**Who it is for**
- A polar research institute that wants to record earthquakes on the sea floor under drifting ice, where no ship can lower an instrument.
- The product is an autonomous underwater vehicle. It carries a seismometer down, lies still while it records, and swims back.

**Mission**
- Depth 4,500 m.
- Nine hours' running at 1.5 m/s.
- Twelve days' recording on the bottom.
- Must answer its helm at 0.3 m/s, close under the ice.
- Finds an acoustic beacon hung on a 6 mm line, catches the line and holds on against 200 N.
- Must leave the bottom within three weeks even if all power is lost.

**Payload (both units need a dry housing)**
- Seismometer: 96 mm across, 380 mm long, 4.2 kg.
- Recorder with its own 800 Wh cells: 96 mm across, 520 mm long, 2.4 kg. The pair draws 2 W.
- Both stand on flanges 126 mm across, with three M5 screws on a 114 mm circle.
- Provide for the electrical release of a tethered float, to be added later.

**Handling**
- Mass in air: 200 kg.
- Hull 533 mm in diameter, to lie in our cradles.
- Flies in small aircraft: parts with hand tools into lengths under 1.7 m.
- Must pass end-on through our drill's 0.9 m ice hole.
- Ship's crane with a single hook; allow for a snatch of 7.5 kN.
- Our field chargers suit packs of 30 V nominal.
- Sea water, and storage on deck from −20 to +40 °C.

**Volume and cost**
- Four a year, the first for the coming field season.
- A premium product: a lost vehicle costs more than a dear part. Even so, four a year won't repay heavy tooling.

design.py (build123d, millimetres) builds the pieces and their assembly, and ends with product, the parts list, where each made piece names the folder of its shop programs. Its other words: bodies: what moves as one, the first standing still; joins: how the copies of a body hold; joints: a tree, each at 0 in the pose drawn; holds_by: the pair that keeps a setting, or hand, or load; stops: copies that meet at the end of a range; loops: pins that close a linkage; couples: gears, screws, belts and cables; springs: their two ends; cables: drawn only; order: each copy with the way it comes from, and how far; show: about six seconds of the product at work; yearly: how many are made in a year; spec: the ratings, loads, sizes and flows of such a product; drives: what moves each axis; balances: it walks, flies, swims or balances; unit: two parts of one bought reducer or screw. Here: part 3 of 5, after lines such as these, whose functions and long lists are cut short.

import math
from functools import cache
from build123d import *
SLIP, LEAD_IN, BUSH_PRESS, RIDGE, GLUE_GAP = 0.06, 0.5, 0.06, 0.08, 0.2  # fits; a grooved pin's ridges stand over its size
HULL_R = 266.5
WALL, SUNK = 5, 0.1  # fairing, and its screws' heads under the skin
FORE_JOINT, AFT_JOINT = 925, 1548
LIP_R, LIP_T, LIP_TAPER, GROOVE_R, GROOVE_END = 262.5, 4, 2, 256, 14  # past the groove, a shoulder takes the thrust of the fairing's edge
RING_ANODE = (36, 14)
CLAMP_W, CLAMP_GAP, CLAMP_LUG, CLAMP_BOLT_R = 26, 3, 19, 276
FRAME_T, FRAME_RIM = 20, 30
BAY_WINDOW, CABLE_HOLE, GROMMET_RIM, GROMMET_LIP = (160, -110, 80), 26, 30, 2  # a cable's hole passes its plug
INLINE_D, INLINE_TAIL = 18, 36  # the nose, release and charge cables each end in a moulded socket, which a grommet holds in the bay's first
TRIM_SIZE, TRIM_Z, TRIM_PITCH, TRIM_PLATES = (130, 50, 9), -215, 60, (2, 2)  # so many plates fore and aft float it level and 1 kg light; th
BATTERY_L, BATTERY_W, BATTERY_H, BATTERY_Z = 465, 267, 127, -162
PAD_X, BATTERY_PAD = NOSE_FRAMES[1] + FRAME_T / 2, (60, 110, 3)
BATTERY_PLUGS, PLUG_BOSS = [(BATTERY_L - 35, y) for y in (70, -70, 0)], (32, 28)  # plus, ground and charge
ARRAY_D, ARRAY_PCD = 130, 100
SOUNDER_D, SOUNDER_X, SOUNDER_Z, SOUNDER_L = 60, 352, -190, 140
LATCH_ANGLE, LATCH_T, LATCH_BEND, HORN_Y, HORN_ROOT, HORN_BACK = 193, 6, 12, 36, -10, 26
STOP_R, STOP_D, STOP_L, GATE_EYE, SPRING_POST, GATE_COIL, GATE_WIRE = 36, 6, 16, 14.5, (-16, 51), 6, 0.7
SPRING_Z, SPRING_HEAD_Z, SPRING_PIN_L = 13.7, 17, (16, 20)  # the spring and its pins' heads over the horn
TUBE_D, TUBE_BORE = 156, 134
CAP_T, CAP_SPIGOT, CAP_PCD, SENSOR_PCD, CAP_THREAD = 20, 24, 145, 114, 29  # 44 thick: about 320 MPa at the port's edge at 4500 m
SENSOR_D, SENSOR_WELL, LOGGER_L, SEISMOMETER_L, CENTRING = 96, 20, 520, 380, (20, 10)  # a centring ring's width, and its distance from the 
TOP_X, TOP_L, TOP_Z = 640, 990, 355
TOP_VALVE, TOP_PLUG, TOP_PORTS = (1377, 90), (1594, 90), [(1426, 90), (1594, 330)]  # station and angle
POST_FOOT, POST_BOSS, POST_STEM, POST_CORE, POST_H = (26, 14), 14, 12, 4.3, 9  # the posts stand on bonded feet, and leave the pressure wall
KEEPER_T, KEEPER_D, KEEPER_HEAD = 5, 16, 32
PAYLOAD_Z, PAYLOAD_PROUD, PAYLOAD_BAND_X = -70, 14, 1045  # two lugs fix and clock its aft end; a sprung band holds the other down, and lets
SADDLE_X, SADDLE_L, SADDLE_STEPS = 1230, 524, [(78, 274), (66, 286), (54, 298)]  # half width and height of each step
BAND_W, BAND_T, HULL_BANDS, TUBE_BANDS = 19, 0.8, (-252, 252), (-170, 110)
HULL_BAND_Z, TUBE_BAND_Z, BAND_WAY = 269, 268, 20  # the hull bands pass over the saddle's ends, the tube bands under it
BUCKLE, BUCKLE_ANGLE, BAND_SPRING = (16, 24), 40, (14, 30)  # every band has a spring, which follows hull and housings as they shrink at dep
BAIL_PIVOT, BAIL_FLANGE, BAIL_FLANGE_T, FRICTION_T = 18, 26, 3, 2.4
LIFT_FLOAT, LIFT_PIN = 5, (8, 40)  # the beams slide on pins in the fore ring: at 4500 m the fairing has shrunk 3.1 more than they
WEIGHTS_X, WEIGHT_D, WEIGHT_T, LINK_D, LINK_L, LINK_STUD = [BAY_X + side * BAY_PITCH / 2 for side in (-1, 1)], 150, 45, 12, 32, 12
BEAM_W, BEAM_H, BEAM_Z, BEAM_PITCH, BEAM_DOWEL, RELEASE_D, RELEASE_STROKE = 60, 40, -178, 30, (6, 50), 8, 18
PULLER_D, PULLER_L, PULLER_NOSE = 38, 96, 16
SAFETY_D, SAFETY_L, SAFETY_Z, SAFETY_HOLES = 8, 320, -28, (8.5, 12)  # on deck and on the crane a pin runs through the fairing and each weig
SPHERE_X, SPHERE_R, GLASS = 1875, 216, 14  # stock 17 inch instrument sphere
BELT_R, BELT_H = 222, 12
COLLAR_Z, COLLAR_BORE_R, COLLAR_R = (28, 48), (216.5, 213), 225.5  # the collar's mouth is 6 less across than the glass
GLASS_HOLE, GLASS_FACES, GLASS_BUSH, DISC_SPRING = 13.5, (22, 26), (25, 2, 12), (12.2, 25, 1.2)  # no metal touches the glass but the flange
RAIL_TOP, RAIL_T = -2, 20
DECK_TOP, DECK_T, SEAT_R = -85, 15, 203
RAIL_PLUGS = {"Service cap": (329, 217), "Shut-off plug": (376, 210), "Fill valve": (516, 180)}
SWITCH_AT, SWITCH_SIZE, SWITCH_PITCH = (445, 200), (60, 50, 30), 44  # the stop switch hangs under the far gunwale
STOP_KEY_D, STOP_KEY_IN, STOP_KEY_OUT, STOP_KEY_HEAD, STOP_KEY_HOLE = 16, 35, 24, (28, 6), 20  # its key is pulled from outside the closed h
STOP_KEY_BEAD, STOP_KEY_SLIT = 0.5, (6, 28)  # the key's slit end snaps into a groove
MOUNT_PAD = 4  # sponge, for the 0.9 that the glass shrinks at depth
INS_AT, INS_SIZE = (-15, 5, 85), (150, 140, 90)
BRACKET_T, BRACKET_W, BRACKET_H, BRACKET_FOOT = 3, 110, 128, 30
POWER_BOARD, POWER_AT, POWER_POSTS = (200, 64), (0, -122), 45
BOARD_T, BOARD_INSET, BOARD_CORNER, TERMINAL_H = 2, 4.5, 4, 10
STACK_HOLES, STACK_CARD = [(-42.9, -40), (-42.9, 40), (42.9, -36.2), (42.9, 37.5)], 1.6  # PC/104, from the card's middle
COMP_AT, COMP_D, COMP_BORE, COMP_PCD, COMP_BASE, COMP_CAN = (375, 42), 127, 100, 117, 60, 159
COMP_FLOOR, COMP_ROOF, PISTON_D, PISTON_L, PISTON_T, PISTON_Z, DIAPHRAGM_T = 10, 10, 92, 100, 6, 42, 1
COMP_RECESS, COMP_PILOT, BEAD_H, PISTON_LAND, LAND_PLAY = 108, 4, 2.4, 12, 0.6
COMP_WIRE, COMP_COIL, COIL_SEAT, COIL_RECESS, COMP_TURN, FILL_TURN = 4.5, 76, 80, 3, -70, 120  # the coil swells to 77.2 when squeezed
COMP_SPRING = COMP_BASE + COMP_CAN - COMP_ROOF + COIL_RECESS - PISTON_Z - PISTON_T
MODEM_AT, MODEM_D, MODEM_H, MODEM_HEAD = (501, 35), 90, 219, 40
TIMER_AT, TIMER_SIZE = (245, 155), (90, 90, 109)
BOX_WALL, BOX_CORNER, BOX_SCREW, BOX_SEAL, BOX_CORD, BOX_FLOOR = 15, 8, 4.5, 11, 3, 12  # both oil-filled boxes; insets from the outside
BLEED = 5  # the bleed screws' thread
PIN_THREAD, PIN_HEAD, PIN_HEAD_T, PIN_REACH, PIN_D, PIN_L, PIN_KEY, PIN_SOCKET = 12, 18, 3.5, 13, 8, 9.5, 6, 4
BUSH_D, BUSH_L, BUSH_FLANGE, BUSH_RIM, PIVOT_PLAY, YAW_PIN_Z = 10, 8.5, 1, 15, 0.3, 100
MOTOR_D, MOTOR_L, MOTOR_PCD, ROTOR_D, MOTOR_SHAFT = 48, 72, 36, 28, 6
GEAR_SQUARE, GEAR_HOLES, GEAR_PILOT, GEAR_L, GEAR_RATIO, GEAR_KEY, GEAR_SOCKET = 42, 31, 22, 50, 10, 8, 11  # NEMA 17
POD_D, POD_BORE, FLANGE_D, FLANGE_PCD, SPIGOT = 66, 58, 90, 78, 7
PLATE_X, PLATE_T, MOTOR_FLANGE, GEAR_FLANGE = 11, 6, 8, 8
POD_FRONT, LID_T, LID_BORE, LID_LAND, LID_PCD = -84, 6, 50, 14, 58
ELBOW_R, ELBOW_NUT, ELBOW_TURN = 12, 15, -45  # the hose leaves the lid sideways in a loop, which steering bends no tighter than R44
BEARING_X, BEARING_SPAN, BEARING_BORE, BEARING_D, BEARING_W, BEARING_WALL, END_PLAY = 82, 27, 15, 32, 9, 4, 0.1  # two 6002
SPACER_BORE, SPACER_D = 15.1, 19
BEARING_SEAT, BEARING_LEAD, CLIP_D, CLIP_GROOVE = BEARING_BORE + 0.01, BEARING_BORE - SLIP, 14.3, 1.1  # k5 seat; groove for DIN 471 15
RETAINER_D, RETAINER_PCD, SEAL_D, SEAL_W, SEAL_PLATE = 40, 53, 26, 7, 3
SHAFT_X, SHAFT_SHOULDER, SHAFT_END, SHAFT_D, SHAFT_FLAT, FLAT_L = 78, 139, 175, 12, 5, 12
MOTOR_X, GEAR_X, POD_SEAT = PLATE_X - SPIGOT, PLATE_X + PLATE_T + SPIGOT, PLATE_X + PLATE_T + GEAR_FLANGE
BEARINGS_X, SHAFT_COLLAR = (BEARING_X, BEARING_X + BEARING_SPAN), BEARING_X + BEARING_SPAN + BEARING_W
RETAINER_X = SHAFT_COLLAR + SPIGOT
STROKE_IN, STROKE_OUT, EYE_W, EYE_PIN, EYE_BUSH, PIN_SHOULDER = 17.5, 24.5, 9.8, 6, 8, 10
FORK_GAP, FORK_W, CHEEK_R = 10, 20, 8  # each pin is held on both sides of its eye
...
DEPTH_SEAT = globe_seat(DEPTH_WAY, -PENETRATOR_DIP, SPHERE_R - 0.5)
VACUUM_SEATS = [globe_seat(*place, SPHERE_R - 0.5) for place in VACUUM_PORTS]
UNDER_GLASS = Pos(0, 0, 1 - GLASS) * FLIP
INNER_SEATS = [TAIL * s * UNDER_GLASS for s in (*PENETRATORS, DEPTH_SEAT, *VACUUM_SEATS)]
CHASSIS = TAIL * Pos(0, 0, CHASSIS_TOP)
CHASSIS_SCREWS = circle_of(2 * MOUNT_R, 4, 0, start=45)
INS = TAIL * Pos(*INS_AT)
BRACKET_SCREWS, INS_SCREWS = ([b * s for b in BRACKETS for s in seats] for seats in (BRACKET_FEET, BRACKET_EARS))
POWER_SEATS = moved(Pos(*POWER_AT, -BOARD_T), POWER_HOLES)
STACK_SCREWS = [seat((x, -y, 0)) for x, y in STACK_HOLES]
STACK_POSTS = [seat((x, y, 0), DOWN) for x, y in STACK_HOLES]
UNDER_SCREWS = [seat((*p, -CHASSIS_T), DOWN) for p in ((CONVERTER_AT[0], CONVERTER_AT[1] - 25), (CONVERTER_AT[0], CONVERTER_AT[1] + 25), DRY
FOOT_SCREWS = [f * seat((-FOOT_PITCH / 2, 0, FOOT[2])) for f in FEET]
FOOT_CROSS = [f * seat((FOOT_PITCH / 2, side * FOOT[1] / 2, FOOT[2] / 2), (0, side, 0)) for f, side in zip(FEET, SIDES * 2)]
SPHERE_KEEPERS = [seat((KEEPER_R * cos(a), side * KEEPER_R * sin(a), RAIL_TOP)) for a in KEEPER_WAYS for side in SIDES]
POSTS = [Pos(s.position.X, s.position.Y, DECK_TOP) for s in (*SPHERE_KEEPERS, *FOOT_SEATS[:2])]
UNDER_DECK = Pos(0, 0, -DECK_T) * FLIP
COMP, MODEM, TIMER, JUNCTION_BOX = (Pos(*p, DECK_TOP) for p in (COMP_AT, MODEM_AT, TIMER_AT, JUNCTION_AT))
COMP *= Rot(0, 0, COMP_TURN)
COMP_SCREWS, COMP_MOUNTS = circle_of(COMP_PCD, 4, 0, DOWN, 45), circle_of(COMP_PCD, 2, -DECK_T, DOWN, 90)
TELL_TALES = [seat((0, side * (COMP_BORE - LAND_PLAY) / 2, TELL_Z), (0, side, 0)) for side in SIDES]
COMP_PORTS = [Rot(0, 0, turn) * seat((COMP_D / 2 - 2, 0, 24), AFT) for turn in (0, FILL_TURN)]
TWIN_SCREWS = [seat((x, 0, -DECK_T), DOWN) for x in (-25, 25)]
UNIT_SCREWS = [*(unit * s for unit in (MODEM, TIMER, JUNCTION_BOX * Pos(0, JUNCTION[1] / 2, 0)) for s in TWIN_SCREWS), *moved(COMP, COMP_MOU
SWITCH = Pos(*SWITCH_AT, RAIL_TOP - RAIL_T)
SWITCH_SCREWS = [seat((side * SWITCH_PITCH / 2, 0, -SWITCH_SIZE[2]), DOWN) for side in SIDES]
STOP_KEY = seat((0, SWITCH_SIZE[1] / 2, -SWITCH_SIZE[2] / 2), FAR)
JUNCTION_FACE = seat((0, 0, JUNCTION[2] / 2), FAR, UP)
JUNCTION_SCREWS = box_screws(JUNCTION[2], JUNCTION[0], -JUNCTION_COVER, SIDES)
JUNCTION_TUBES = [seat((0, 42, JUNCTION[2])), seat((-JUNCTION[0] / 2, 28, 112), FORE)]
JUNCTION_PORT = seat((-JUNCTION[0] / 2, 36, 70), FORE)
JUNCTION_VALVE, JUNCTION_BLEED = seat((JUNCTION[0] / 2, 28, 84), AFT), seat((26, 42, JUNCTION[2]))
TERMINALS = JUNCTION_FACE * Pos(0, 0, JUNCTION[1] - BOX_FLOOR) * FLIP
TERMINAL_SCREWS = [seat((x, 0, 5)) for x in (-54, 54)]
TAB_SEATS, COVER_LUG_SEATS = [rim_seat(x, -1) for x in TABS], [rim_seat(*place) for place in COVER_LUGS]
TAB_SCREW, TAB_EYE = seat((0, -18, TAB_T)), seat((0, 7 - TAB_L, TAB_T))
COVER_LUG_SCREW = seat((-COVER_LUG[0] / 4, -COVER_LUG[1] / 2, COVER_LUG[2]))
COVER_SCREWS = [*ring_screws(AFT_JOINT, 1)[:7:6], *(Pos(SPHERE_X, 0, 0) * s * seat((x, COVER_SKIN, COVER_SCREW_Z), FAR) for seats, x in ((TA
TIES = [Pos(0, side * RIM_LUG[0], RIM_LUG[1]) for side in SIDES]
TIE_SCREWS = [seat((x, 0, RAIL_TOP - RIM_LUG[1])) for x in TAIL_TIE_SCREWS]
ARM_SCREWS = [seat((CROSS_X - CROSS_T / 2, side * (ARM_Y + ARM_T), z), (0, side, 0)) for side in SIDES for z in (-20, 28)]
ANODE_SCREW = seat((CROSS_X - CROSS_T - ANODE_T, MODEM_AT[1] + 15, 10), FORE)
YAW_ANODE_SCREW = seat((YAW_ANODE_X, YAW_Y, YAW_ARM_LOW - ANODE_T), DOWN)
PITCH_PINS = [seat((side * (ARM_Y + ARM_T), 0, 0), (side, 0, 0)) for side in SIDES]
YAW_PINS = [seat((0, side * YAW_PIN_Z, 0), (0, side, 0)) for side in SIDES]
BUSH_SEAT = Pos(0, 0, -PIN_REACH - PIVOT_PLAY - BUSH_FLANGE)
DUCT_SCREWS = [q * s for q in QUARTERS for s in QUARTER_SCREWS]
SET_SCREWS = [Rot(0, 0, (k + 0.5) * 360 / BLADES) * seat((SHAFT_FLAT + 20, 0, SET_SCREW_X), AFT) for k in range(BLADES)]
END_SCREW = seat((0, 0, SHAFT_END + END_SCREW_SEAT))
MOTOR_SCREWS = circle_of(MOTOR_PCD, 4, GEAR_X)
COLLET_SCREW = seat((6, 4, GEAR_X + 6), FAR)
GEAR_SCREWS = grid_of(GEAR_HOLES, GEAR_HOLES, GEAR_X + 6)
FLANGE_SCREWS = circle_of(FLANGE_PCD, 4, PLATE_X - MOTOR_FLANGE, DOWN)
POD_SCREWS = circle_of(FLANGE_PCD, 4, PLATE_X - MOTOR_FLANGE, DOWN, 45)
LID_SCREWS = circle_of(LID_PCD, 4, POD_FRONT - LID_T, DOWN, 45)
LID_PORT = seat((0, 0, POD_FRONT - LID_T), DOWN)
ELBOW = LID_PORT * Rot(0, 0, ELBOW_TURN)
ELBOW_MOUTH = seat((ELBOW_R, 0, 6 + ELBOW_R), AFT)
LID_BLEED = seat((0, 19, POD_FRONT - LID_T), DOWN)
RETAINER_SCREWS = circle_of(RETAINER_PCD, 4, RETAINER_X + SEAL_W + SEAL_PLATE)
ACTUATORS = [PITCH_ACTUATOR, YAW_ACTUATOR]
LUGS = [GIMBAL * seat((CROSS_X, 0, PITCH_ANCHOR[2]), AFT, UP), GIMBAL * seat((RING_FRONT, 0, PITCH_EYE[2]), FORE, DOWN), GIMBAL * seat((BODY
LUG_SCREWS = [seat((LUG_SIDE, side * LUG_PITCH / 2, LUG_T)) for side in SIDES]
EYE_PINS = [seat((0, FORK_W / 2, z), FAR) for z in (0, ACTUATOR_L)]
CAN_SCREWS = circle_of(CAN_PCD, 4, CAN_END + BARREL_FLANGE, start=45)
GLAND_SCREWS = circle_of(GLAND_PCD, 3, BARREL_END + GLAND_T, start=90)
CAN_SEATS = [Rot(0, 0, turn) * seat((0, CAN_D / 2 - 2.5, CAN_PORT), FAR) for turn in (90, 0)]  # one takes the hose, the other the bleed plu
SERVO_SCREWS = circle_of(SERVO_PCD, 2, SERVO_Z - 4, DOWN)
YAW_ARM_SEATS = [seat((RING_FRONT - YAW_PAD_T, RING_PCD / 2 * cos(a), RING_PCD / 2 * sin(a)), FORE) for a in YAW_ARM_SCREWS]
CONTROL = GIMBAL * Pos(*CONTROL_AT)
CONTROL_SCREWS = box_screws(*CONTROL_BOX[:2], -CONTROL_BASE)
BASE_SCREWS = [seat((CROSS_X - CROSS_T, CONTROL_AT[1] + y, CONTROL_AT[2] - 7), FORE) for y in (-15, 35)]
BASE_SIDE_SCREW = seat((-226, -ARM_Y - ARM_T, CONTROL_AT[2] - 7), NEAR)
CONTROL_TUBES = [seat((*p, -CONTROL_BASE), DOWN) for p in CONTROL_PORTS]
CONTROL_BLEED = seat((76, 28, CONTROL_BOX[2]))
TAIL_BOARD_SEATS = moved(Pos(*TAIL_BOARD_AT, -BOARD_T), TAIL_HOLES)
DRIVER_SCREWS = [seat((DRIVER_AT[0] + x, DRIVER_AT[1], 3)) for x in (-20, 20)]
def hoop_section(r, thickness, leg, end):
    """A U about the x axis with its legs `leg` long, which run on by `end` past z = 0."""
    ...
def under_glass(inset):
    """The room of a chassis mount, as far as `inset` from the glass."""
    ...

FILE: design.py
# ================================================================ thruster
def make_propeller_shaft():
    lead, collar, nose = BEARING_LEAD / 2, SHAFT_COLLAR, (SHAFT_D - 0.04) / 2
    journal, land = BEARING_SEAT / 2, BEARING_BORE / 2
    with BuildPart() as shaft:
        revolve(profile((0, SHAFT_X), (lead, SHAFT_X, LEAD_IN), (lead, BEARING_X), (journal, BEARING_X), (journal, collar), (9.5, collar), (9.5, collar + 3), (land, collar + 3), (land, SHAFT_SHOULDER, LEAD_IN),
                        (nose, SHAFT_SHOULDER), (nose, SHAFT_END, LEAD_IN), (0, SHAFT_END)))
        revolve(annulus(CLIP_D, 16, BEARING_X - CLIP_GROOVE, BEARING_X), mode=Mode.SUBTRACT)
        revolve(annulus(BEARING_LEAD, 16, BEARING_X + BEARING_W, BEARINGS_X[1]), mode=Mode.SUBTRACT)
        extrude(hexagon(GEAR_KEY, SHAFT_X), GEAR_SOCKET, mode=Mode.SUBTRACT)
        bore([seat((0, 0, SHAFT_X), DOWN)], GEAR_KEY, GEAR_SOCKET + 2)
        with Locations(*SET_SCREWS):
            Box(FLAT_L, FLAT_L, 20, align=(Align.CENTER, Align.CENTER, Align.MAX), mode=Mode.SUBTRACT)
        tap([seat((0, 0, SHAFT_END))], 6, 11)
    return shaft.part


def make_bearing_spacer():
    return ring(SPACER_BORE, SPACER_D, BEARING_X + BEARING_W, BEARINGS_X[1])


def make_interface_plate():
    spigot, aft = (POD_BORE - SLIP) / 2, PLATE_X + PLATE_T
    with BuildPart() as plate:
        revolve(profile((GEAR_PILOT / 2, MOTOR_X, LEAD_IN), (spigot, MOTOR_X, LEAD_IN), (spigot, PLATE_X), (FLANGE_D / 2, PLATE_X), (FLANGE_D / 2, aft), (spigot, aft), (spigot, GEAR_X, LEAD_IN), (GEAR_PILOT / 2, GEAR_X, LEAD_IN)))
        for z in (PLATE_X - SPIGOT / 2, aft + SPIGOT / 2):
            gland(POD_BORE, z)
        clear([*FLANGE_SCREWS, *POD_SCREWS], 4, MOTOR_FLANGE + PLATE_T)
        countersink(MOTOR_SCREWS, 3, GEAR_X - MOTOR_X)
        tap(GEAR_SCREWS, 3, 7, start=6)
        bore(circle_of(49, 2, GEAR_X, start=20), 3, GEAR_X - MOTOR_X + 1)  # oil ways
    return plate.part


def make_motor_housing():
    r, inner, flange = POD_D / 2, POD_BORE / 2, PLATE_X - MOTOR_FLANGE
    with BuildPart() as housing:
        revolve(profile((LID_BORE / 2, POD_FRONT, 1), (r, POD_FRONT, LEAD_IN), (r, flange), (FLANGE_D / 2, flange, LEAD_IN), (FLANGE_D / 2, PLATE_X), (inner, PLATE_X, 1), (inner, POD_FRONT + LID_LAND), (LID_BORE / 2, POD_FRONT + LID_LAND)))
        clear([*FLANGE_SCREWS, *POD_SCREWS], 4, MOTOR_FLANGE)
        tap(LID_SCREWS, 3, 7, start=LID_T)
    return housing.part


def make_motor_lid():
    spigot, front = (LID_BORE - SLIP) / 2, POD_FRONT - LID_T
    with BuildPart() as lid:
        revolve(profile((0, front), (POD_D / 2, front, 1), (POD_D / 2, POD_FRONT), (spigot, POD_FRONT), (spigot, POD_FRONT + SPIGOT, LEAD_IN), (0, POD_FRONT + SPIGOT)))
        gland(LID_BORE, POD_FRONT + SPIGOT / 2)
        bore([LID_PORT], PORT, LID_T + SPIGOT + 1)
        bore([LID_BLEED], BLEED, LID_T + SPIGOT + 1)
        clear(LID_SCREWS, 3, LID_T)
    return lid.part


def make_gear_housing():
    r, inner, front, recess = (POD_D - 0.2) / 2, POD_BORE / 2, PLATE_X + PLATE_T, SHAFT_COLLAR
    with BuildPart() as housing:
        revolve(profile((inner, front, 1), (FLANGE_D / 2, front), (FLANGE_D / 2, POD_SEAT, LEAD_IN), (r, POD_SEAT), (r, RETAINER_X, LEAD_IN), (RETAINER_D / 2, RETAINER_X, 1), (RETAINER_D / 2, recess), (BEARING_D / 2, recess, LEAD_IN),
                        (BEARING_D / 2, BEARING_X), (13.5, BEARING_X), (13.5, BEARING_X - BEARING_WALL), (inner, BEARING_X - BEARING_WALL)))
        bore(FLANGE_SCREWS, 4, POD_SEAT - PLATE_X + MOTOR_FLANGE + 1)
        clear(POD_SCREWS, 4, POD_SEAT - PLATE_X + MOTOR_FLANGE)
        tap(RETAINER_SCREWS, 4, 11.5, start=SEAL_W + SEAL_PLATE)
    return housing.part


def make_bearing_retainer():
    spigot, front, aft = (RETAINER_D - SLIP) / 2, RETAINER_X - SPIGOT + END_PLAY, RETAINER_X + SEAL_W
    with BuildPart() as retainer:
        revolve(profile((13.5, front), (spigot, front, LEAD_IN), (spigot, RETAINER_X), ((POD_D - 1) / 2, RETAINER_X), ((POD_D - 1) / 2, aft, LEAD_IN), (SEAL_D / 2, aft, LEAD_IN), (SEAL_D / 2, RETAINER_X), (10.5, RETAINER_X), (10.5, front + 4), (13.5, front + 4)))
        gland(RETAINER_D, RETAINER_X - SPIGOT / 2)
        clear(RETAINER_SCREWS, 4, SEAL_PLATE + SEAL_W)
    return retainer.part


def make_seal_retainer():
    with BuildPart() as retainer:
        revolve(annulus(18, POD_D - 1, RETAINER_X + SEAL_W, RETAINER_X + SEAL_W + SEAL_PLATE))
        countersink(RETAINER_SCREWS, 4, SEAL_PLATE)
    return retainer.part


def coil(outside, wire, length):
    with BuildPart() as spring:
        revolve(annulus(outside - 2 * wire, outside, 0, length))
    return spring.part


def make_compensator_spring():
    return coil(COMP_COIL, COMP_WIRE, COMP_SPRING)


def make_gate_spring():
    return coil(GATE_COIL, GATE_WIRE, GATE_SPRING)


# ================================================================ bought: fasteners and seals
HEADS = {3: (5.5, 2.5), 4: (7, 3), 5: (8.5, 4), 6: (10, 5), 8: (13, 6)}  # ISO 4762: head and key
WASHERS = {4: (4.3, 9, 0.8), 5: (5.3, 10, 1), 6: (6.4, 12, 1.6), 8: (8.4, 16, TIE_WASHER)}  # ISO 7089: bore, outside and thickness
NUTS = {5: (8, 4.7, 1.5), 6: (10, 3.2, 0), 8: (13, 6.8, 2.4), 12: (18, 6, 0)}  # across flats, height, and a lock nut's collar


def screw(outline, top, key, socket):
    with BuildPart() as part:
        revolve(profile(*outline))
        extrude(hexagon(key, top), -socket, mode=Mode.SUBTRACT)
    return part.part


@cache
def cap_screw(size, length):
    head, key = HEADS[size]
    return screw([(0, -length), (size / 2, -length, 0.4), (size / 2, 0), (head / 2, 0), (head / 2, size, size / 10), (0, size)], size, key, 0.55 * size)


@cache
def flat_screw(size, length):
    return screw([(0, -length), (size / 2, -length, 0.4), (size / 2, -0.62 * size), (1.12 * size, 0), (0, 0)], 0, 0.6 * size, 0.4 * size)


@cache
def button_screw(size, length):
    head, top = 0.875 * size + 0.375 * (size == 5), 0.55 * size
    return screw([(0, -length), (size / 2, -length, 0.4), (size / 2, 0), (head, 0), (head, 0.15 * top), (0.8 * head, 0.65 * top), (0.45 * head, top), (0, top)], top, 0.6 * size, 0.3 * size)


@cache
def tapping_screw(d, length):
    return screw([(0, -length), (d / 2, -length, d / 3), (d / 2, 0), (0.95 * d, 0), (0.95 * d, 0.7 * d, 0.3 * d), (0, 0.7 * d)], 0.7 * d, 0.6 * d, 0.4 * d)


@cache
def set_screw(size, length):
    return screw([(0, -length), (size / 2, -length, 0.6), (size / 2, 0), (0, 0)], 0, size / 2, 4)


@cache
def shoulder_screw(shoulder):
    end = -shoulder - 9.5
    return screw([(0, end), (2.5, end, 0.4), (2.5, -shoulder), ((EYE_PIN - 0.04) / 2, -shoulder), ((EYE_PIN - 0.04) / 2, 0), (5, 0), (5, 4.5, 0.5), (0, 4.5)], 4.5, 3, 2.5)


@cache
def nut(size, thin=False):
    flats, height, collar = (NUTS[size][0], size / 2, 0) if thin else NUTS[size]
    with BuildPart() as part:
        extrude(hexagon(flats), height)
        if collar:
            revolve(profile((0, height), (0.47 * flats, height), (0.47 * flats, height + collar, 1), (0, height + collar)))
        Cylinder(size / 2, height + collar, align=BASE, mode=Mode.SUBTRACT)
    return part.part


@cache
def ring(bore_d, outside, z0, z1, edge=0):
    with BuildPart() as part:
        revolve(annulus(bore_d, outside, z0, z1, edge))
    return part.part


def washer(size):
    bore_d, outside, thickness = WASHERS[size]
    return ring(bore_d, outside, 0, thickness)


def spring_pin(length):
    with BuildPart() as pin:
        revolve(profile((0, -length), (1.5 + RIDGE / 2, -length, 0.3), (1.5 + RIDGE / 2, 0), (2.7, 0), (2.7, 1.9, 1.3), (0, 1.9)))
    return pin.part


@cache
def make_beam_pin():
    r, half = LIFT_PIN[0] / 2, LIFT_PIN[1] / 2
    with BuildPart() as pin:
        revolve(profile((0, -half), (r + RIDGE / 2, -half, LEAD_IN), (r + RIDGE / 2, 0), (r, 0), (r, half, 1), (0, half)))
    return pin.part


@cache
def make_safety_pin():
    with BuildPart() as pin:
        revolve(profile((0, -SAFETY_L), (SAFETY_D / 2, -SAFETY_L, 2), (SAFETY_D / 2, 0), (6, 0), (6, 12), (10, 12, 1), (10, 18, 2), (0, 18)))
    return pin.part


def dowel(d, length):
    return ring(0, d, 0, length, d / 10)


@cache
def o_ring(bore_d, cord):
    with BuildPart() as part:
        Torus((bore_d + cord) / 2, cord / 2)
    return part.part


def box_o_ring(length, width):
    with BuildPart() as part:
        path = slab(length - 2 * BOX_SEAL, width - 2 * BOX_SEAL, BOX_CORNER + BOX_WALL - BOX_SEAL).wire()
        with BuildSketch(Plane(path @ 0, z_dir=path % 0)) as cord:
            Circle(BOX_CORD / 2)
        sweep(cord.sketch, path)
    return part.part


@cache
def standoff(length):
    with BuildPart() as part:
        extrude(hexagon(5.5), length)
        revolve(annulus(0, 3, -6, 0))
        bore([seat((0, 0, length))], 3, 8)
    return part.part


@cache
def make_pivot_bush():
    with BuildPart() as bush:
        revolve(profile((PIN_D / 2, -BUSH_L), ((BUSH_D + BUSH_PRESS) / 2, -BUSH_L, LEAD_IN), ((BUSH_D + BUSH_PRESS) / 2, 0), (BUSH_RIM / 2, 0), (BUSH_RIM / 2, BUSH_FLANGE), (PIN_D / 2, BUSH_FLANGE, LEAD_IN)))
    return bush.part


@cache
def grommet(cable_d):
    with BuildPart() as part:
        revolve(profile((cable_d / 2, -FRAME_T), (CABLE_HOLE / 2 + 0.3, -FRAME_T, 1), (CABLE_HOLE / 2 + 0.3, 0), (GROMMET_RIM / 2, 0), (GROMMET_RIM / 2, GROMMET_LIP), (cable_d / 2, GROMMET_LIP)))
    return part.part


def make_circlip():
    with BuildPart() as clip:
        revolve(annulus(CLIP_D, 18.7, BEARING_X - 1, BEARING_X))
        extrude(slab(6, 2, z=BEARING_X, at=(8, 0)), -1, mode=Mode.SUBTRACT)
    return clip.part


def stemmed(stem, flats, hex_t, *outline, size=PORT, way=0, flanged=False):
    """A fitting: a threaded stem, a hexagon."""
    with BuildPart() as part:
        revolve(profile((0, -stem), (size / 2, -stem, LEAD_IN), (size / 2, 0), (0, 0)))
        extrude(hexagon(flats), hex_t)
        if flanged:
            revolve(annulus(0, SEAL_FACE, 0, SEAL_FACE_T))
        if outline:
            revolve(profile((0, hex_t), *outline, (0, outline[-1][1])))
        if way:
            bore([seat((0, 0, -stem), DOWN)], way, 100)
    return part.part


CONNECTOR_STEM, FITTING_STEM, PLUG_END, FITTING_END, HOSE_TAIL, HOSE_D = 26, 7, 58, 24, 30, 12


@cache
def make_connector():
    return stemmed(CONNECTOR_STEM, 17, 8, (8, 8), (8, 30, LEAD_IN), flanged=True)


@cache
def make_inline_socket():
    """Moulded onto its cable; its collar lies on the grommet's lip."""
    r = INLINE_D / 2 + 0.2
    with BuildPart() as socket:
        revolve(profile((0, -INLINE_TAIL), (5, -INLINE_TAIL), (r, -FRAME_T - 2), (r, GROMMET_LIP), (12, GROMMET_LIP), (12, 12, 1), (8, 12), (8, 30, LEAD_IN), (0, 30)))
    return socket.part


@cache
def make_cable_plug():
    with BuildPart() as plug:
        revolve(profile((8, 14), (12, 14, 1), (12, 38, 2), (7, 38), (6, PLUG_END), (0, PLUG_END), (0, 30), (8, 30)))
    return plug.part


@cache
def make_tube_fitting():
    return stemmed(FITTING_STEM, 17, 6, (7, 6), (7, 9), (10, 9, 1), (10, FITTING_END, 1.5), way=7)


def make_elbow_fitting():
    with BuildPart() as elbow:
        add(stemmed(FITTING_STEM, 17, 6, way=7))
        with BuildSketch(Plane.XY.offset(6)):
            Circle(7)
            Circle(3.5, mode=Mode.SUBTRACT)
        revolve(axis=Axis((ELBOW_R, 0, 6), FAR), revolution_arc=90)
        with Locations(ELBOW_MOUTH):
            add(ring(7, 20, 0, ELBOW_NUT, 1.5))
    return elbow.part


@cache
def make_blanking_plug():
    return stemmed(10, 17, 4)


@cache
def make_anode_plug():
    return stemmed(10, 17, 8, (14, 8), (14, 17, 2))


@cache
def make_vacuum_port():
    return stemmed(CONNECTOR_STEM, 17, 6, (10, 6), (10, 16, 2), flanged=True)


def make_depth_sensor():
    return stemmed(CONNECTOR_STEM, 17, 8, (11, 8, 1), (11, 52, 2), flanged=True)


@cache
def make_glass_bush():
    flange, thickness, length = GLASS_BUSH
    with BuildPart() as bush:
        revolve(profile((PORT / 2 + 0.05, -length), (GLASS_HOLE / 2 - 0.05, -length), (GLASS_HOLE / 2 - 0.05, 0), (flange / 2, 0), (flange / 2, thickness), (PORT / 2 + 0.05, thickness)))
    return bush.part


@cache
def make_bleed_screw():
    return stemmed(2 * BLEED, 8, 3.5, size=BLEED)


def make_anode_bleed_screw():
    return stemmed(8, 8, 6, (8, 6), (8, 18, 2), size=BLEED)


@cache
def make_bleed_plug():
    """The hexagon stands well clear of the can, and a ring spanner or socket passes over the zinc."""
    return stemmed(FITTING_STEM, 17, 8, (8.25, 8), (8.25, 13, 1))


def make_oil_relief_valve():
    return stemmed(10, 17, 8, (8, 8), (8, 22, 2))


def make_relief_valve():
    return stemmed(10, 17, 8, (15, 8, 1), (15, 18, 1), (8, 18), (8, 34), (11, 34), (11, 45, 2))


@cache
def make_release_post():
    return stemmed(POST_STEM, 13, 4, (8, 4), (8, POST_H, 3), size=5)


def make_service_cap():
    return stemmed(18, 17, 6, (15, 6), (15, 28, 3))


def make_shut_off_plug():
    return stemmed(18, 17, 6, (23, 6, 2), (23, 28, 5))


def stop_key_bead(play=0):
    r = STOP_KEY_D / 2 + play
    with BuildPart() as bead:
        revolve(profile((0, 1 - STOP_KEY_IN), (r, 1 - STOP_KEY_IN), (r + STOP_KEY_BEAD, 2.5 - STOP_KEY_IN), (r + STOP_KEY_BEAD, 3 - STOP_KEY_IN), (r, 4 - STOP_KEY_IN), (0, 4 - STOP_KEY_IN)))
    return bead.part


def make_stop_switch():
    with BuildPart() as switch:
        extrude(slab(*SWITCH_SIZE[:2], 4), -SWITCH_SIZE[2])
        bore([STOP_KEY], STOP_KEY_D + 0.2, STOP_KEY_IN)
        with Locations(STOP_KEY):
            add(stop_key_bead(0.1), mode=Mode.SUBTRACT)
        clear(SWITCH_SCREWS, 5, SWITCH_SIZE[2])
    return switch.part


def make_stop_key():
    r, head, top = STOP_KEY_D / 2, STOP_KEY_HEAD[0] / 2, STOP_KEY_OUT + STOP_KEY_HEAD[1]
    with BuildPart() as key:
        revolve(profile((0, -STOP_KEY_IN), (r, -STOP_KEY_IN, 1), (r, STOP_KEY_OUT), (head, STOP_KEY_OUT), (head, top, 4), (0, top)))
        add(stop_key_bead())
        extrude(slab(STOP_KEY_SLIT[0], 2 * STOP_KEY_D, z=-STOP_KEY_IN), STOP_KEY_SLIT[1], mode=Mode.SUBTRACT)
    return key.part


def make_fill_valve():
    with BuildPart() as valve:
        add(stemmed(18, 17, 8, (13, 8), (13, 34), (9, 38), (9, 44)))
        extrude(slab(52, 18, 8, z=44), 8)
        revolve(annulus(0, 9, -HOSE_TAIL, 0, 1))
    return valve.part


# ================================================================ bought: clamps and bands
@cache
def make_joint_clamp():
    inner, flank = GROOVE_R + 1.5, LIP_T + 2 * (LIP_R - GROOVE_R - 1.5) / (LIP_R - GROOVE_R)
    half = [(LIP_T, LIP_R + 1), (LIP_T, LIP_R), (flank, inner), (CLAMP_W / 2, inner), (CLAMP_W / 2, HULL_R)]
    with BuildPart() as clamp:
        revolve(profile(*half, *((-x, r) for x, r in reversed(half)), plane=Plane.XY), Axis.X, 180)
        for side in SIDES:
            extrude(slab(CLAMP_W, 21, 1, at=(0, side * (CLAMP_BOLT_R - 1.5))), CLAMP_LUG)
        split(bisect_by=Plane.XY.offset(CLAMP_GAP))
        clear(CLAMP_BOLTS, 8, CLAMP_LUG)
    return clamp.part


def draw_spring(place):
    """The spring and the nut on a band's bolt."""
    d, length = BAND_SPRING
    with Locations(place):
        Cylinder(d / 2, length, align=BASE)
        Cylinder(5, length + 6, align=BASE)


def sprung_buckle(place):
    """On a band; its y points outward and its z along the band."""
    with Locations(place):
        Box(BAND_W, *BUCKLE, align=(Align.CENTER, Align.MIN, Align.CENTER))
    draw_spring(place * Pos(0, BUCKLE[0] / 2, BUCKLE[1] / 2))


def band_section(r, half, flat):
    """A hoop round a circle about the x axis, and over a flat above it that is twice `half` wide."""
    leaves = math.degrees(math.atan2(half, flat) + math.acos(r / math.hypot(half, flat)))
    with BuildSketch(Plane.YZ) as sketch:
        for t, mode in ((BAND_T, Mode.ADD), (0, Mode.SUBTRACT)):
            y, z, corner = (r + t) * sin(leaves), (r + t) * cos(leaves), half + t * sin(leaves / 2) / cos(leaves / 2)
            with BuildLine():
                Polyline((-y, z), (-corner, flat + t), (corner, flat + t), (y, z))
                ThreePointArc((y, z), (0, -r - t), (-y, z))
            make_face(mode=mode)
    return sketch.sketch


@cache
def make_band_buckle():
    """Two lugs on a band's near side, and the sprung bolt that draws them together."""
    r, height, bolt = HULL_R + BAND_T, BUCKLE[0], 6
    with BuildPart() as part:
        with BuildSketch(Plane.YZ):
            with Locations((-r, -2 * bolt), (-r, 2 * bolt)):
                RectangleRounded(2 * height, 2 * bolt, 2)
            Circle(r, mode=Mode.SUBTRACT)
        extrude(amount=BAND_W / 2, both=True)
        with Locations((0, -r - height / 2, 0)):
            Cylinder(bolt / 2, 6 * bolt)
        draw_spring(seat((0, -r - height / 2, -3 * bolt), DOWN))
    return part.part


@cache
def make_hull_band():
    """A closed hoop round the hull and over the saddle's end."""
    with BuildPart() as band:
        extrude(band_section(HULL_R, SADDLE_STEPS[0][0], HULL_BAND_Z), BAND_W / 2, both=True)
    return band.part


def make_payload_band():
    """A closed hoop round the payload housing and the release beam under it; it is built upside down."""
    with BuildPart() as band:
        extrude(band_section(TUBE_D / 2, BEAM_W / 2, PAYLOAD_Z - BEAM_Z + BEAM_H / 2), BAND_W / 2, both=True)
        sprung_buckle(Pos(0, (TUBE_D + BAND_T) / 2, 0))
    return band.part


@cache
def make_tube_band():
    """A closed hoop over the top housing and under the saddle."""
    r, leg = TUBE_D / 2, TOP_Z - TUBE_BAND_Z
    with BuildPart() as band:
        extrude(hoop_section(r, BAND_T, leg, 0), BAND_W / 2, both=True)
        extrude(slab(BAND_W, 2 * (r + BAND_T)), -BAND_T)
        sprung_buckle(Pos(0, 0, leg) * Rot(90 - BUCKLE_ANGLE, 0, 0) * Pos(0, r + BAND_T / 2, 0))
    return band.part


# ================================================================ bought: sphere and what it holds
def hemisphere(side, seats):
    with BuildPart() as half:
        with BuildSketch(Plane.XZ):
            Circle(SPHERE_R)
            Circle(SPHERE_R - GLASS, mode=Mode.SUBTRACT)
            Rectangle(SPHERE_R, SPHERE_R, align=(Align.MIN, Align.MIN if side > 0 else Align.MAX), mode=Mode.INTERSECT)
        revolve()
        bore(seats, GLASS_FACES[0], 0, start=-3)
        bore([s * UNDER_GLASS for s in seats], GLASS_FACES[1], 0, start=-3)
        bore(seats, GLASS_HOLE, GLASS + 1)
    return half.part


def make_lower_hemisphere():
    return hemisphere(-1, [*PENETRATORS, DEPTH_SEAT])


def make_upper_hemisphere():
    return hemisphere(1, VACUUM_SEATS)


def on_sphere(*points, squeeze=0):
    with BuildPart() as part:
        with BuildSketch(Plane.XZ):
            Polygon(*points, align=None)
            Circle(SPHERE_R - squeeze, mode=Mode.SUBTRACT)
        revolve()
    return part.part


@cache
def make_mount_pad():
    with BuildPart() as pad:
        add(under_glass(0.02))
        add(under_glass(MOUNT_PAD), mode=Mode.SUBTRACT)
    return pad.part


def make_sphere_belt():
    return on_sphere((200, -BELT_H), (BELT_R, -BELT_H), (BELT_R, BELT_H), (200, BELT_H))


def make_collar_liner():
    return on_sphere((200, COLLAR_Z[0]), *zip(COLLAR_BORE_R, COLLAR_Z), (200, COLLAR_Z[1]), squeeze=0.4)


def make_seat_pad():
    return on_sphere((150, DECK_TOP - DECK_T), (SEAT_R, DECK_TOP - DECK_T), (SEAT_R, DECK_TOP), (SEAT_R + 8, DECK_TOP), (SEAT_R + 8, DECK_TOP + 3), (150, DECK_TOP + 3))


def make_inertial_unit():
    length, width, height = INS_SIZE
    with BuildPart() as unit:
        Box(length, width, height)
        fillet(unit.edges().filter_by(Axis.X), 10)
        extrude(slab(length - 24, width - 30, 6, z=height / 2), 3)
        bore(seen_from(INS, moved(CHASSIS, INS_SCREWS)), 4, BRACKET_T + 10)
    return unit.part


def make_computer():
    with BuildPart() as stack:
        for k in range(4):
            z = 12 + 17 * k
            extrude(slab(96, 90, 1, z), STACK_CARD)
            extrude(slab(10, 66, z=z + STACK_CARD, at=(-38, 0)), 17 - STACK_CARD)
            extrude(slab(34, 30, z=z + STACK_CARD, at=(14 * (-1) ** k, -8)), 7)
        with Locations(*STACK_HOLES):
            Cylinder(3, 70, align=BASE)
        bore(STACK_POSTS, 3, 8)
    return stack.part


def make_converter():
    with BuildPart() as brick:
        extrude(slab(58, 61, 3), 13)
        for x in range(-24, 25, 8):
            extrude(slab(2, 61, z=13, at=(x, 0)), 12)
        bore([seat((0, y, 0), DOWN) for y in (-25, 25)], 4, 8)
    return brick.part


def make_dryer():
    with BuildPart() as can:
        revolve(annulus(0, 44, 0, 70, 3))
        bore([FLIP], 4, 8)
    return can.part


# ================================================================ bought: supply, sensors and small units
def make_battery():
    lid = BATTERY_H - 12
    with BuildPart() as pack:
        with BuildSketch(Plane.YZ):
            RectangleRounded(BATTERY_W, lid, 10, align=(Align.CENTER, Align.MIN))
        extrude(amount=BATTERY_L)
        extrude(slab(BATTERY_L - 10, BATTERY_W - 24, 10, lid, (BATTERY_L / 2, 0)), 12)
        bore([seat((x, side * (BATTERY_W / 2 - 20), BATTERY_H)) for x in range(20, BATTERY_L, 61) for side in SIDES], 9, 2)  # lid screws
        with Locations(*((x, y, BATTERY_H) for x, y in BATTERY_PLUGS)):
            Cylinder(PLUG_BOSS[0] / 2, PLUG_BOSS[1], align=BASE)  # each lead has a wet-mate plug of its own
        bore([seat((BATTERY_L, 0, 85), AFT)], 36, 8)  # oil bladder
    return pack.part


def block(length, width, height):
    with BuildPart() as part:
        extrude(slab(length, width, 2), height)
    return part.part


@cache
def make_trim_weight():
    with BuildPart() as weight:
        add(block(*TRIM_SIZE))
        clear(TRIM_SCREWS, 6, TRIM_SIZE[2])
    return weight.part


def make_ring_anode():
    return ring(8, RING_ANODE[0], 0, RING_ANODE[1], 1)


def make_homing_array():
    with BuildPart() as array:
        revolve(profile((0, -26), (11, -26), (11, 0), (ARRAY_D / 2, 0), (ARRAY_D / 2, 24, 2), (48, 24), (48, 60, 6), (0, 60)))
        with PolarLocations(28, 4):
            add(ring(0, 18, 58, 112, 5))  # hydrophones
        bore(ARRAY_SCREWS, 6, FRAME_T + 14)
    return array.part


def make_sounder():
    pad = PAD_X - FRAME_T - SOUNDER_X
    with BuildPart() as sounder:
        revolve(profile((0, 0), (SOUNDER_D / 2, 0, 3), (SOUNDER_D / 2, SOUNDER_L, 3), (9, SOUNDER_L), (9, SOUNDER_L + 20), (0, SOUNDER_L + 20)))
        extrude(slab(pad, 24, z=36, at=(pad / 2, 0)), 78)
        bore(SOUNDER_SCREWS, 5, FRAME_T + 12)
    return sounder.part


def housed_unit(length):
    """A round unit on a flange."""
    with BuildPart() as unit:
        revolve(profile((12, 0), (63, 0), (63, SENSOR_FLANGE), (SENSOR_D / 2, SENSOR_FLANGE), (SENSOR_D / 2, length, 2), (0, length), (0, SENSOR_WELL), (12, SENSOR_WELL)))
        clear(SENSOR_SCREWS, 5, SENSOR_FLANGE)
    return unit.part


def make_seismometer():
    return housed_unit(SEISMOMETER_L)


def make_data_logger():
    return housed_unit(LOGGER_L)


def make_modem_body():
    top = MODEM_H - MODEM_HEAD
    with BuildPart() as body:
        revolve(profile((0, 0), (MODEM_D / 2 - 5, 0), (MODEM_D / 2 - 5, 75), (MODEM_D / 2 + 2, 75), (MODEM_D / 2 + 2, 90), (MODEM_D / 2 - 3, 90), (MODEM_D / 2 - 3, top), (0, top)))
        bore(TWIN_SCREWS, 5, DECK_T + 12)
    return body.part


def make_modem_head():
    with BuildPart() as head:
        revolve(annulus(0, MODEM_D, MODEM_H - MODEM_HEAD, MODEM_H))
        fillet(head.edges().group_by(Axis.Z)[-1], 4)
    return head.part


def make_release_timer():
    with BuildPart() as timer:
        extrude(slab(*TIMER_SIZE[:2], 8), TIMER_SIZE[2])
        fillet(timer.edges().group_by(Axis.Z)[-1], 3)
        bore(TWIN_SCREWS, 5, DECK_T + 12)
    return timer.part


def make_terminal_block():
    with BuildPart() as block:
        extrude(slab(120, 28, 2), 5)
        for x in range(-42, 43, 12):
            extrude(slab(10, 24, z=5, at=(x, 0)), 14)
        bore(TERMINAL_SCREWS, 3.4, 6)
    return block.part


def make_motor_driver():
    with BuildPart() as driver:
        extrude(slab(50, 32, 2), 3)
        extrude(slab(32, 32, 2, z=3), 16)
        clear(moved(Pos(-DRIVER_AT[0], -DRIVER_AT[1], 0), DRIVER_SCREWS), 3, 3)
    return driver.part


def make_diaphragm():
    inner, outer, t, fold, bead = PISTON_D / 2, COMP_BORE / 2, DIAPHRAGM_T, 76, COMP_BASE - COMP_PILOT
    with BuildPart() as diaphragm:
        revolve(profile((0, PISTON_Z - t), (inner + t, PISTON_Z - t), (inner + t, fold - t), (outer - t, fold - t), (outer - t, bead - BEAD_H), (outer + 3.5, bead - BEAD_H), (outer + 3.5, bead + 0.4),
                        (outer, bead + 0.4), (outer, fold), (inner, fold), (inner, PISTON_Z), (0, PISTON_Z)))
    return diaphragm.part


# ================================================================ bought: motors and gearing
def make_motor_stator():
    front = MOTOR_X - MOTOR_L + 4
    with BuildPart() as stator:
        revolve(profile((0, front), (MOTOR_D / 2, front, 1), (MOTOR_D / 2, MOTOR_X), ((GEAR_PILOT - 0.04) / 2, MOTOR_X), ((GEAR_PILOT - 0.04) / 2, MOTOR_X + 2), (MOTOR_SHAFT / 2 + 0.02, MOTOR_X + 2), (MOTOR_SHAFT / 2 + 0.02, MOTOR_X - 7),
                        (ROTOR_D / 2 + 0.5, MOTOR_X - 7), (ROTOR_D / 2 + 0.5, front + 8), (MOTOR_SHAFT / 2 + 0.02, front + 8), (MOTOR_SHAFT / 2 + 0.02, front + 2), (0, front + 2)))
        bore(MOTOR_SCREWS, 3, GEAR_X - MOTOR_X + 6)
    return stator.part


def make_motor_rotor():
    front = MOTOR_X - MOTOR_L + 4
    with BuildPart() as rotor:
        revolve(annulus(0, MOTOR_SHAFT, front + 2.2, GEAR_X + 10))
        revolve(annulus(0, ROTOR_D, front + 8.2, MOTOR_X - 7.2))
    return rotor.part


def make_gearhead_case():
    end = GEAR_X + GEAR_L
    with BuildPart() as case:
        extrude(slab(GEAR_SQUARE, GEAR_SQUARE, 6, GEAR_X), GEAR_L)
        revolve(annulus(0, GEAR_PILOT - 0.04, GEAR_X - 2, end + 2))
        bore(GEAR_SCREWS, 9, 0, start=-GEAR_L)
        clear(GEAR_SCREWS, 3, 6)
        revolve(profile((0, GEAR_X - 2), (8, GEAR_X - 2), (8, GEAR_X + 0.9), (15.05, GEAR_X + 0.9), (15.05, end - 8), (5.02, end - 8), (5.02, end + 2), (0, end + 2)), mode=Mode.SUBTRACT)
        bore([COLLET_SCREW], 7, 0, start=-GEAR_SQUARE)
    return case.part


def make_gearhead_collet():
    with BuildPart() as collet:
        revolve(profile((0, GEAR_X + 1), (12, GEAR_X + 1), (12, GEAR_X + 12), (15, GEAR_X + 12), (15, GEAR_X + 24), (0, GEAR_X + 24)))
        bore([seat((0, 0, GEAR_X), DOWN)], MOTOR_SHAFT, 12)
        extrude(slab(12, 1, z=GEAR_X, at=(7, 0)), 11, mode=Mode.SUBTRACT)
        bore([COLLET_SCREW], 6, 0, start=-12)
        clear([COLLET_SCREW], 3, 3)
        bore([COLLET_SCREW], 3, 16)
    return collet.part


def make_gearhead_output():
    end = GEAR_X + GEAR_L
    with BuildPart() as output:
        revolve(annulus(0, 30, GEAR_X + 24.2, end - 8.2))
        revolve(annulus(0, 10, end - 10, SHAFT_X - 1))
        extrude(hexagon(GEAR_KEY - 0.05, SHAFT_X - 1), 11)
    return output.part


@cache
def make_actuator_motor():
    with BuildPart() as motor:
        revolve(profile((0, SERVO_Z - 4 - SERVO_L), (SERVO_D / 2, SERVO_Z - 4 - SERVO_L, 1), (SERVO_D / 2, SERVO_Z - 4), (17.5, SERVO_Z - 4), (17.5, SERVO_Z), (NUT_BORE / 2 - 0.03, SERVO_Z), (NUT_BORE / 2 - 0.03, NUT_Z - STROKE_IN, LEAD_IN), (0, NUT_Z - STROKE_IN)))
        extrude(slab(CAN_BORE, SERVO_D + 0.2), NUT_Z, mode=Mode.INTERSECT)
        clear(SERVO_SCREWS, 3, 4)
        bore([seat((0, 0, NUT_Z - STROKE_IN))], LEAD_D + 0.04, 20)
    return motor.part


@cache
def make_lead_screw():
    return ring(0, LEAD_D, NUT_Z - STROKE_IN - 19.9, LEAD_END, LEAD_IN)


@cache
def make_lead_nut():
    with BuildPart() as part:
        revolve(profile((LEAD_D / 2 + 0.02, NUT_Z), (NUT_BORE / 2 - 0.08, NUT_Z, LEAD_IN), (NUT_BORE / 2 - 0.08, NUT_Z + NUT_L, LEAD_IN), (5, NUT_Z + NUT_L), (5, NUT_Z + 2 * NUT_L, LEAD_IN), (LEAD_D / 2 + 0.02, NUT_Z + 2 * NUT_L)))
        extrude(slab(NUT_BORE, 17, z=NUT_Z), 2 * NUT_L, mode=Mode.INTERSECT)  # spanner flats, which also let the oil by
    return part.part

@cache
def make_rod_end():
    with BuildPart() as end:
        with Locations(seat((0, 0, ACTUATOR_L), FAR)):
            Cylinder(10, 6.75)
            Cylinder(4.5, 9)
        revolve(annulus(0, 6, ROD_END - 10, ACTUATOR_L - 7))
        bore(EYE_PINS[1:], EYE_PIN, FORK_W)
    return end.part


@cache
def make_pin_puller():
    with BuildPart() as case:
        revolve(profile((RELEASE_D / 2, -PULLER_NOSE), (8, -PULLER_NOSE, LEAD_IN), (8, 0), (PULLER_D / 2, 0), (PULLER_D / 2, PULLER_L, 2), (0, PULLER_L), (0, 24 + RELEASE_STROKE), (7.05, 24 + RELEASE_STROKE), (7.05, 8), (RELEASE_D / 2, 8)))
    return case.part


@cache
def make_release_pin():
    with BuildPart() as pin:
        revolve(annulus(0, RELEASE_D - 0.2, LINK_D / 2 + 1.5 - RELEASE_STROKE - BEAM_W / 2, 10, LEAD_IN))
        revolve(annulus(0, 14, 8, 24))
    return pin.part


@cache
def make_corroding_link():
    with BuildPart() as link:
        revolve(profile((0, -LINK_STUD), (4, -LINK_STUD, LEAD_IN), (4, 0), (LINK_D / 2, 0), (LINK_D / 2, 3), (3, 5), (3, 9), (LINK_D / 2, 11), (LINK_D / 2, LINK_L, 1), (0, LINK_L)))
        bore([seat((0, LINK_D / 2, WEIGHT_HANG), FAR)], RELEASE_D, LINK_D + 1)
    return link.part


# ================================================================ assembly
def lifted(seats, z):
    return [s * Pos(0, 0, z) for s in seats]


def each(frames, seats):
    return [frame * s for frame in frames for s in seats]


CONNECTORS = [*moved(TAIL, PENETRATORS), TAIL * JUNCTION_BOX * JUNCTION_PORT, CAPS[3] * Pos(0, 0, CAP_T), *moved(TOP, TOP_PORT_SEATS), *moved(HULL, SOCKETS)]
FITTINGS = [*(place * s for place, s in zip(ACTUATORS, CAN_SEATS)), *moved(CONTROL, CONTROL_TUBES), *moved(TAIL * JUNCTION_BOX, JUNCTION_TUBES), *moved(TAIL * COMP, COMP_PORTS)]
KEEPERS = moved(TAIL, SPHERE_KEEPERS)
PIVOTS = moved(POD, [*PITCH_PINS, *YAW_PINS])
CLAMPS = [HULL * Pos(x, 0, 0) for x in (FORE_JOINT, AFT_JOINT)]
RING_LUGS = [(1, [KEEL_SCREW]), (2, [KEEL_SCREW]), (3, [KEEL_SCREW]), (4, [KEEL_SCREW]), (3, CROWN_SCREWS), (4, RIM_SCREWS)]
SEATS = {  # every fastener that goes in along its own axis
    **{name: moved(HULL, lifted([s for seats in sections.values() for s in seats], -SUNK)) for name, sections in SHELL_SCREWS.items()},
    **{name: moved(HULL, seats) for name, (_, seats) in GROMMETS.items()},
    "Trim weight": [HULL * place * Pos(0, 0, k * TRIM_SIZE[2]) for place, count in zip(TRIMS, TRIM_PLATES) for k in range(count)],
    **{f"{end} trim screw": moved(HULL * place, lifted(TRIM_SCREWS, (count - 1) * TRIM_SIZE[2])) for end, place, count in zip(("Fore", "Aft"), TRIMS, TRIM_PLATES)},
    "Tie washer": moved(HULL, TIE_SEATS),
    "Tie nut": moved(HULL, lifted(TIE_SEATS, TIE_WASHER)),
    "Array screw": moved(HULL * ARRAY, ARRAY_SCREWS),
    "Sounder screw": moved(HULL * SOUNDER, SOUNDER_SCREWS),
    "Strap screw": moved(HULL * STRAP, STRAP_SCREWS),
    "Latch screw": moved(HULL * LATCH, LATCH_SCREWS),
    "Gate stop": [HULL * LATCH * GATE_STOP * Pos(0, 0, -LATCH_T)],
    "Gate lock nut": [HULL * LATCH * GATE * Pos(0, 0, -LATCH_T) * FLIP],
    **{name: [HULL * LATCH * place * Pos(0, 0, SPRING_HEAD_Z)] for name, place in zip(("Gate spring pin", "Horn spring pin"), SPRING_PINS)},
    "Shoulder screw": [HULL * LATCH * GATE * Pos(0, 0, PIN_SHOULDER)],
    "Clevis screw": each(ACTUATORS, EYE_PINS),
    "Clevis nut": [s * FLIP for s in lifted(each(ACTUATORS, EYE_PINS), -FORK_W)],
    "Eye bush": lifted(each(ACTUATORS, EYE_PINS[:1]), -(FORK_W - EYE_W) / 2),
    "Cap screw": [*each(CAPS[:3], CAP_SCREWS), *moved(CAPS[3], CAP_SCREWS[1:3] + CAP_SCREWS[4:])],
    "Payload lug": PAYLOAD_LUGS,
    "Long cap screw": each(PAYLOAD_LUGS, PAYLOAD_LUG_SCREWS[:1]),
    "Payload lug screw": each(PAYLOAD_LUGS, PAYLOAD_LUG_SCREWS[1:]),
    "Sensor screw": each([CAPS[0] * SENSOR, CAPS[3] * SENSOR], SENSOR_SCREWS),
    "Blanking plug": [*lifted(CAPS[:1], CAP_T), TOP * tube_seat(*TOP_PLUG, sunk=2)],
    "Anode plug": lifted(CAPS[1:3], CAP_T),
    "Anode screw": moved(GIMBAL, [ANODE_SCREW, YAW_ANODE_SCREW]),
    "Tail anode": moved(GIMBAL, [ANODE_SCREW, YAW_ANODE_SCREW]),
    "Ring anode": [place * KEEL_SCREW * UNDER_LUG * FLIP for place in RINGS],
    "Ring lug screw": [RINGS[n - 1] * s for n, seats in RING_LUGS for s in seats],
    "Bleed screw": [TAIL * JUNCTION_BOX * JUNCTION_BLEED, CONTROL * CONTROL_BLEED],
    "Thruster bleed screw": [POD * LID_BLEED],
    "Actuator bleed plug": [place * s for place, s in zip(ACTUATORS, reversed(CAN_SEATS))],
    "Oil relief valve": [TAIL * JUNCTION_BOX * JUNCTION_VALVE],
    "Relief valve": [TOP * tube_seat(*TOP_VALVE, sunk=2)],
    "Post foot": moved(TOP, TOP_POST_SEATS),
    "Release post": moved(TOP, lifted(TOP_POST_SEATS, POST_FOOT[1])),
    "Connector": CONNECTORS[: -len(SOCKETS)],
    "In-line socket": CONNECTORS[-len(SOCKETS) :],
    "Cable plug": CONNECTORS[:-1],
    "Charge socket cap": CONNECTORS[-1:],
    "Tube fitting": FITTINGS,
    "Elbow fitting": [POD * ELBOW],
    "Sphere keeper": KEEPERS,
    "Sphere keeper screw": lifted(KEEPERS, COLLAR_Z[1] - RAIL_TOP + KEEPER_T),
    "Lifting beam pin": each(LIFT_BEAMS, [LIFT_NOSE]),
    "Bail friction washer": moved(BAIL, BAIL_EARS),
    "Bail sleeve": moved(BAIL, BAIL_EARS),
    "Bail screw": moved(BAIL, lifted(BAIL_EARS, BAIL_SLEEVE + BAIL_FLANGE_T)),
    "Beam screw": each(BEAMS, BEAM_SCREWS),
    "Beam dowel": moved(BEAMS[0], lifted(BEAM_DOWELS, -(BEAM_DOWEL[1] + FRAME_T) / 2)),
    "Corroding link": WEIGHTS,
    "Safety pin": each(WEIGHTS, [SAFETY_PIN]),
    "Joint dowel": each(RINGS, lifted(DOWELS[:1], -10)),
    "Clamp screw": each(CLAMPS, CLAMP_BOLTS),
    "Clamp nut": each(CLAMPS, moved(FLIP, CLAMP_BOLTS)),
    "Vacuum port": moved(TAIL, VACUUM_SEATS),
    "Depth sensor": [TAIL * DEPTH_SEAT],
    "Penetrator bush": INNER_SEATS,
    "Penetrator spring": lifted(INNER_SEATS, GLASS_BUSH[1]),
    "Penetrator nut": lifted(INNER_SEATS, GLASS_BUSH[1] + DISC_SPRING[2]),
    "Chassis screw": moved(CHASSIS, CHASSIS_SCREWS),
    "Bracket screw, thread lock": moved(CHASSIS, [*BRACKET_SCREWS, *INS_SCREWS, *UNDER_SCREWS]),
    "Stack screw": moved(CHASSIS, STACK_SCREWS),
    "Long standoff": moved(CHASSIS, POWER_SEATS),
    "Short standoff": moved(CONTROL, TAIL_BOARD_SEATS),
    "Board screw": [*moved(CHASSIS, lifted(POWER_SEATS, POWER_POSTS + BOARD_T)), *moved(CONTROL, lifted(TAIL_BOARD_SEATS, TAIL_POSTS + BOARD_T))],
    "Driver screw": moved(CONTROL, DRIVER_SCREWS),
    "Deck screw": [TAIL * p * UNDER_DECK for p in POSTS],
    "Unit screw": moved(TAIL, UNIT_SCREWS),
    "Switch screw": moved(TAIL * SWITCH, SWITCH_SCREWS),
    "Compensator screw": moved(TAIL * COMP, COMP_SCREWS),
    "Tell-tale screw": moved(TAIL * COMP * Pos(0, 0, PISTON_Z), TELL_TALES),
    "Junction screw": moved(TAIL * JUNCTION_BOX * JUNCTION_FACE, JUNCTION_SCREWS),
    "Terminal screw": moved(TAIL * JUNCTION_BOX * TERMINALS, TERMINAL_SCREWS),
    "Cover tab screw": [TAIL * s * TAB_SCREW for s in TAB_SEATS],
    "Cover lug": moved(TAIL, COVER_LUG_SEATS),
    "Cover lug screw": [TAIL * s * COVER_LUG_SCREW for s in COVER_LUG_SEATS],
    "Cover screw": moved(HULL, lifted(COVER_SCREWS, -SUNK)),
    "Gunwale tie screw": each(moved(TAIL, TIES), TIE_SCREWS),
    "Post screw": moved(GIMBAL, FOOT_SCREWS[:2]),
    "Foot screw": moved(GIMBAL, [*FOOT_CROSS, *FOOT_SCREWS[2:]]),
    "Arm screw": moved(GIMBAL, ARM_SCREWS),
    "Base screw": moved(GIMBAL, [*BASE_SCREWS, BASE_SIDE_SCREW]),
    "Controller screw": moved(CONTROL, CONTROL_SCREWS),
    "Pivot pin": PIVOTS,
    "Pivot bush": [p * BUSH_SEAT for p in PIVOTS],
    "Lug screw": each(LUGS, LUG_SCREWS),
    "Yaw arm screw": moved(GIMBAL, YAW_ARM_SEATS),
    "Can screw": each(ACTUATORS, CAN_SCREWS),
    "Gland screw": each(ACTUATORS, GLAND_SCREWS),
    "Actuator motor screw": each(ACTUATORS, SERVO_SCREWS),
    "Motor screw": moved(POD, MOTOR_SCREWS),
    "Collet screw": [POD * COLLET_SCREW],
    "Gearhead screw": moved(POD, GEAR_SCREWS),
    "Flange screw": moved(POD, FLANGE_SCREWS),
    "Thruster screw": moved(POD, POD_SCREWS),
    "Lid screw": moved(POD, LID_SCREWS),
    "Retainer screw": moved(POD, RETAINER_SCREWS),
    "Duct screw": moved(POD, DUCT_SCREWS),
    "Propeller set screw": moved(POD, SET_SCREWS),
    "Propeller end screw": [POD * END_SCREW],
    **{name: [TAIL * Pos(*p, RAIL_TOP)] for name, p in RAIL_PLUGS.items()},
}
ON_PLASTIC = {4: ["Junction screw"], 5: ["Unit screw", "Compensator screw", "Cover lug screw", "Switch screw"], 6: ["Propeller end screw", "Array screw", "Beam screw", "Deck screw", "Foot screw", "Post screw", "Fore trim screw", "Aft trim screw", "Gunwale tie screw"]}
WASHER_UNDER = {}  # each of these screws' washer, and how many of those come before its own
for size, names in ON_PLASTIC.items():
    under = SEATS[f"Washer M{size}"] = []
    for name in names:
        WASHER_UNDER[name] = (f"Washer M{size}", len(under))
        under += SEATS[name]
        SEATS[name] = lifted(SEATS[name], WASHERS[size][2])
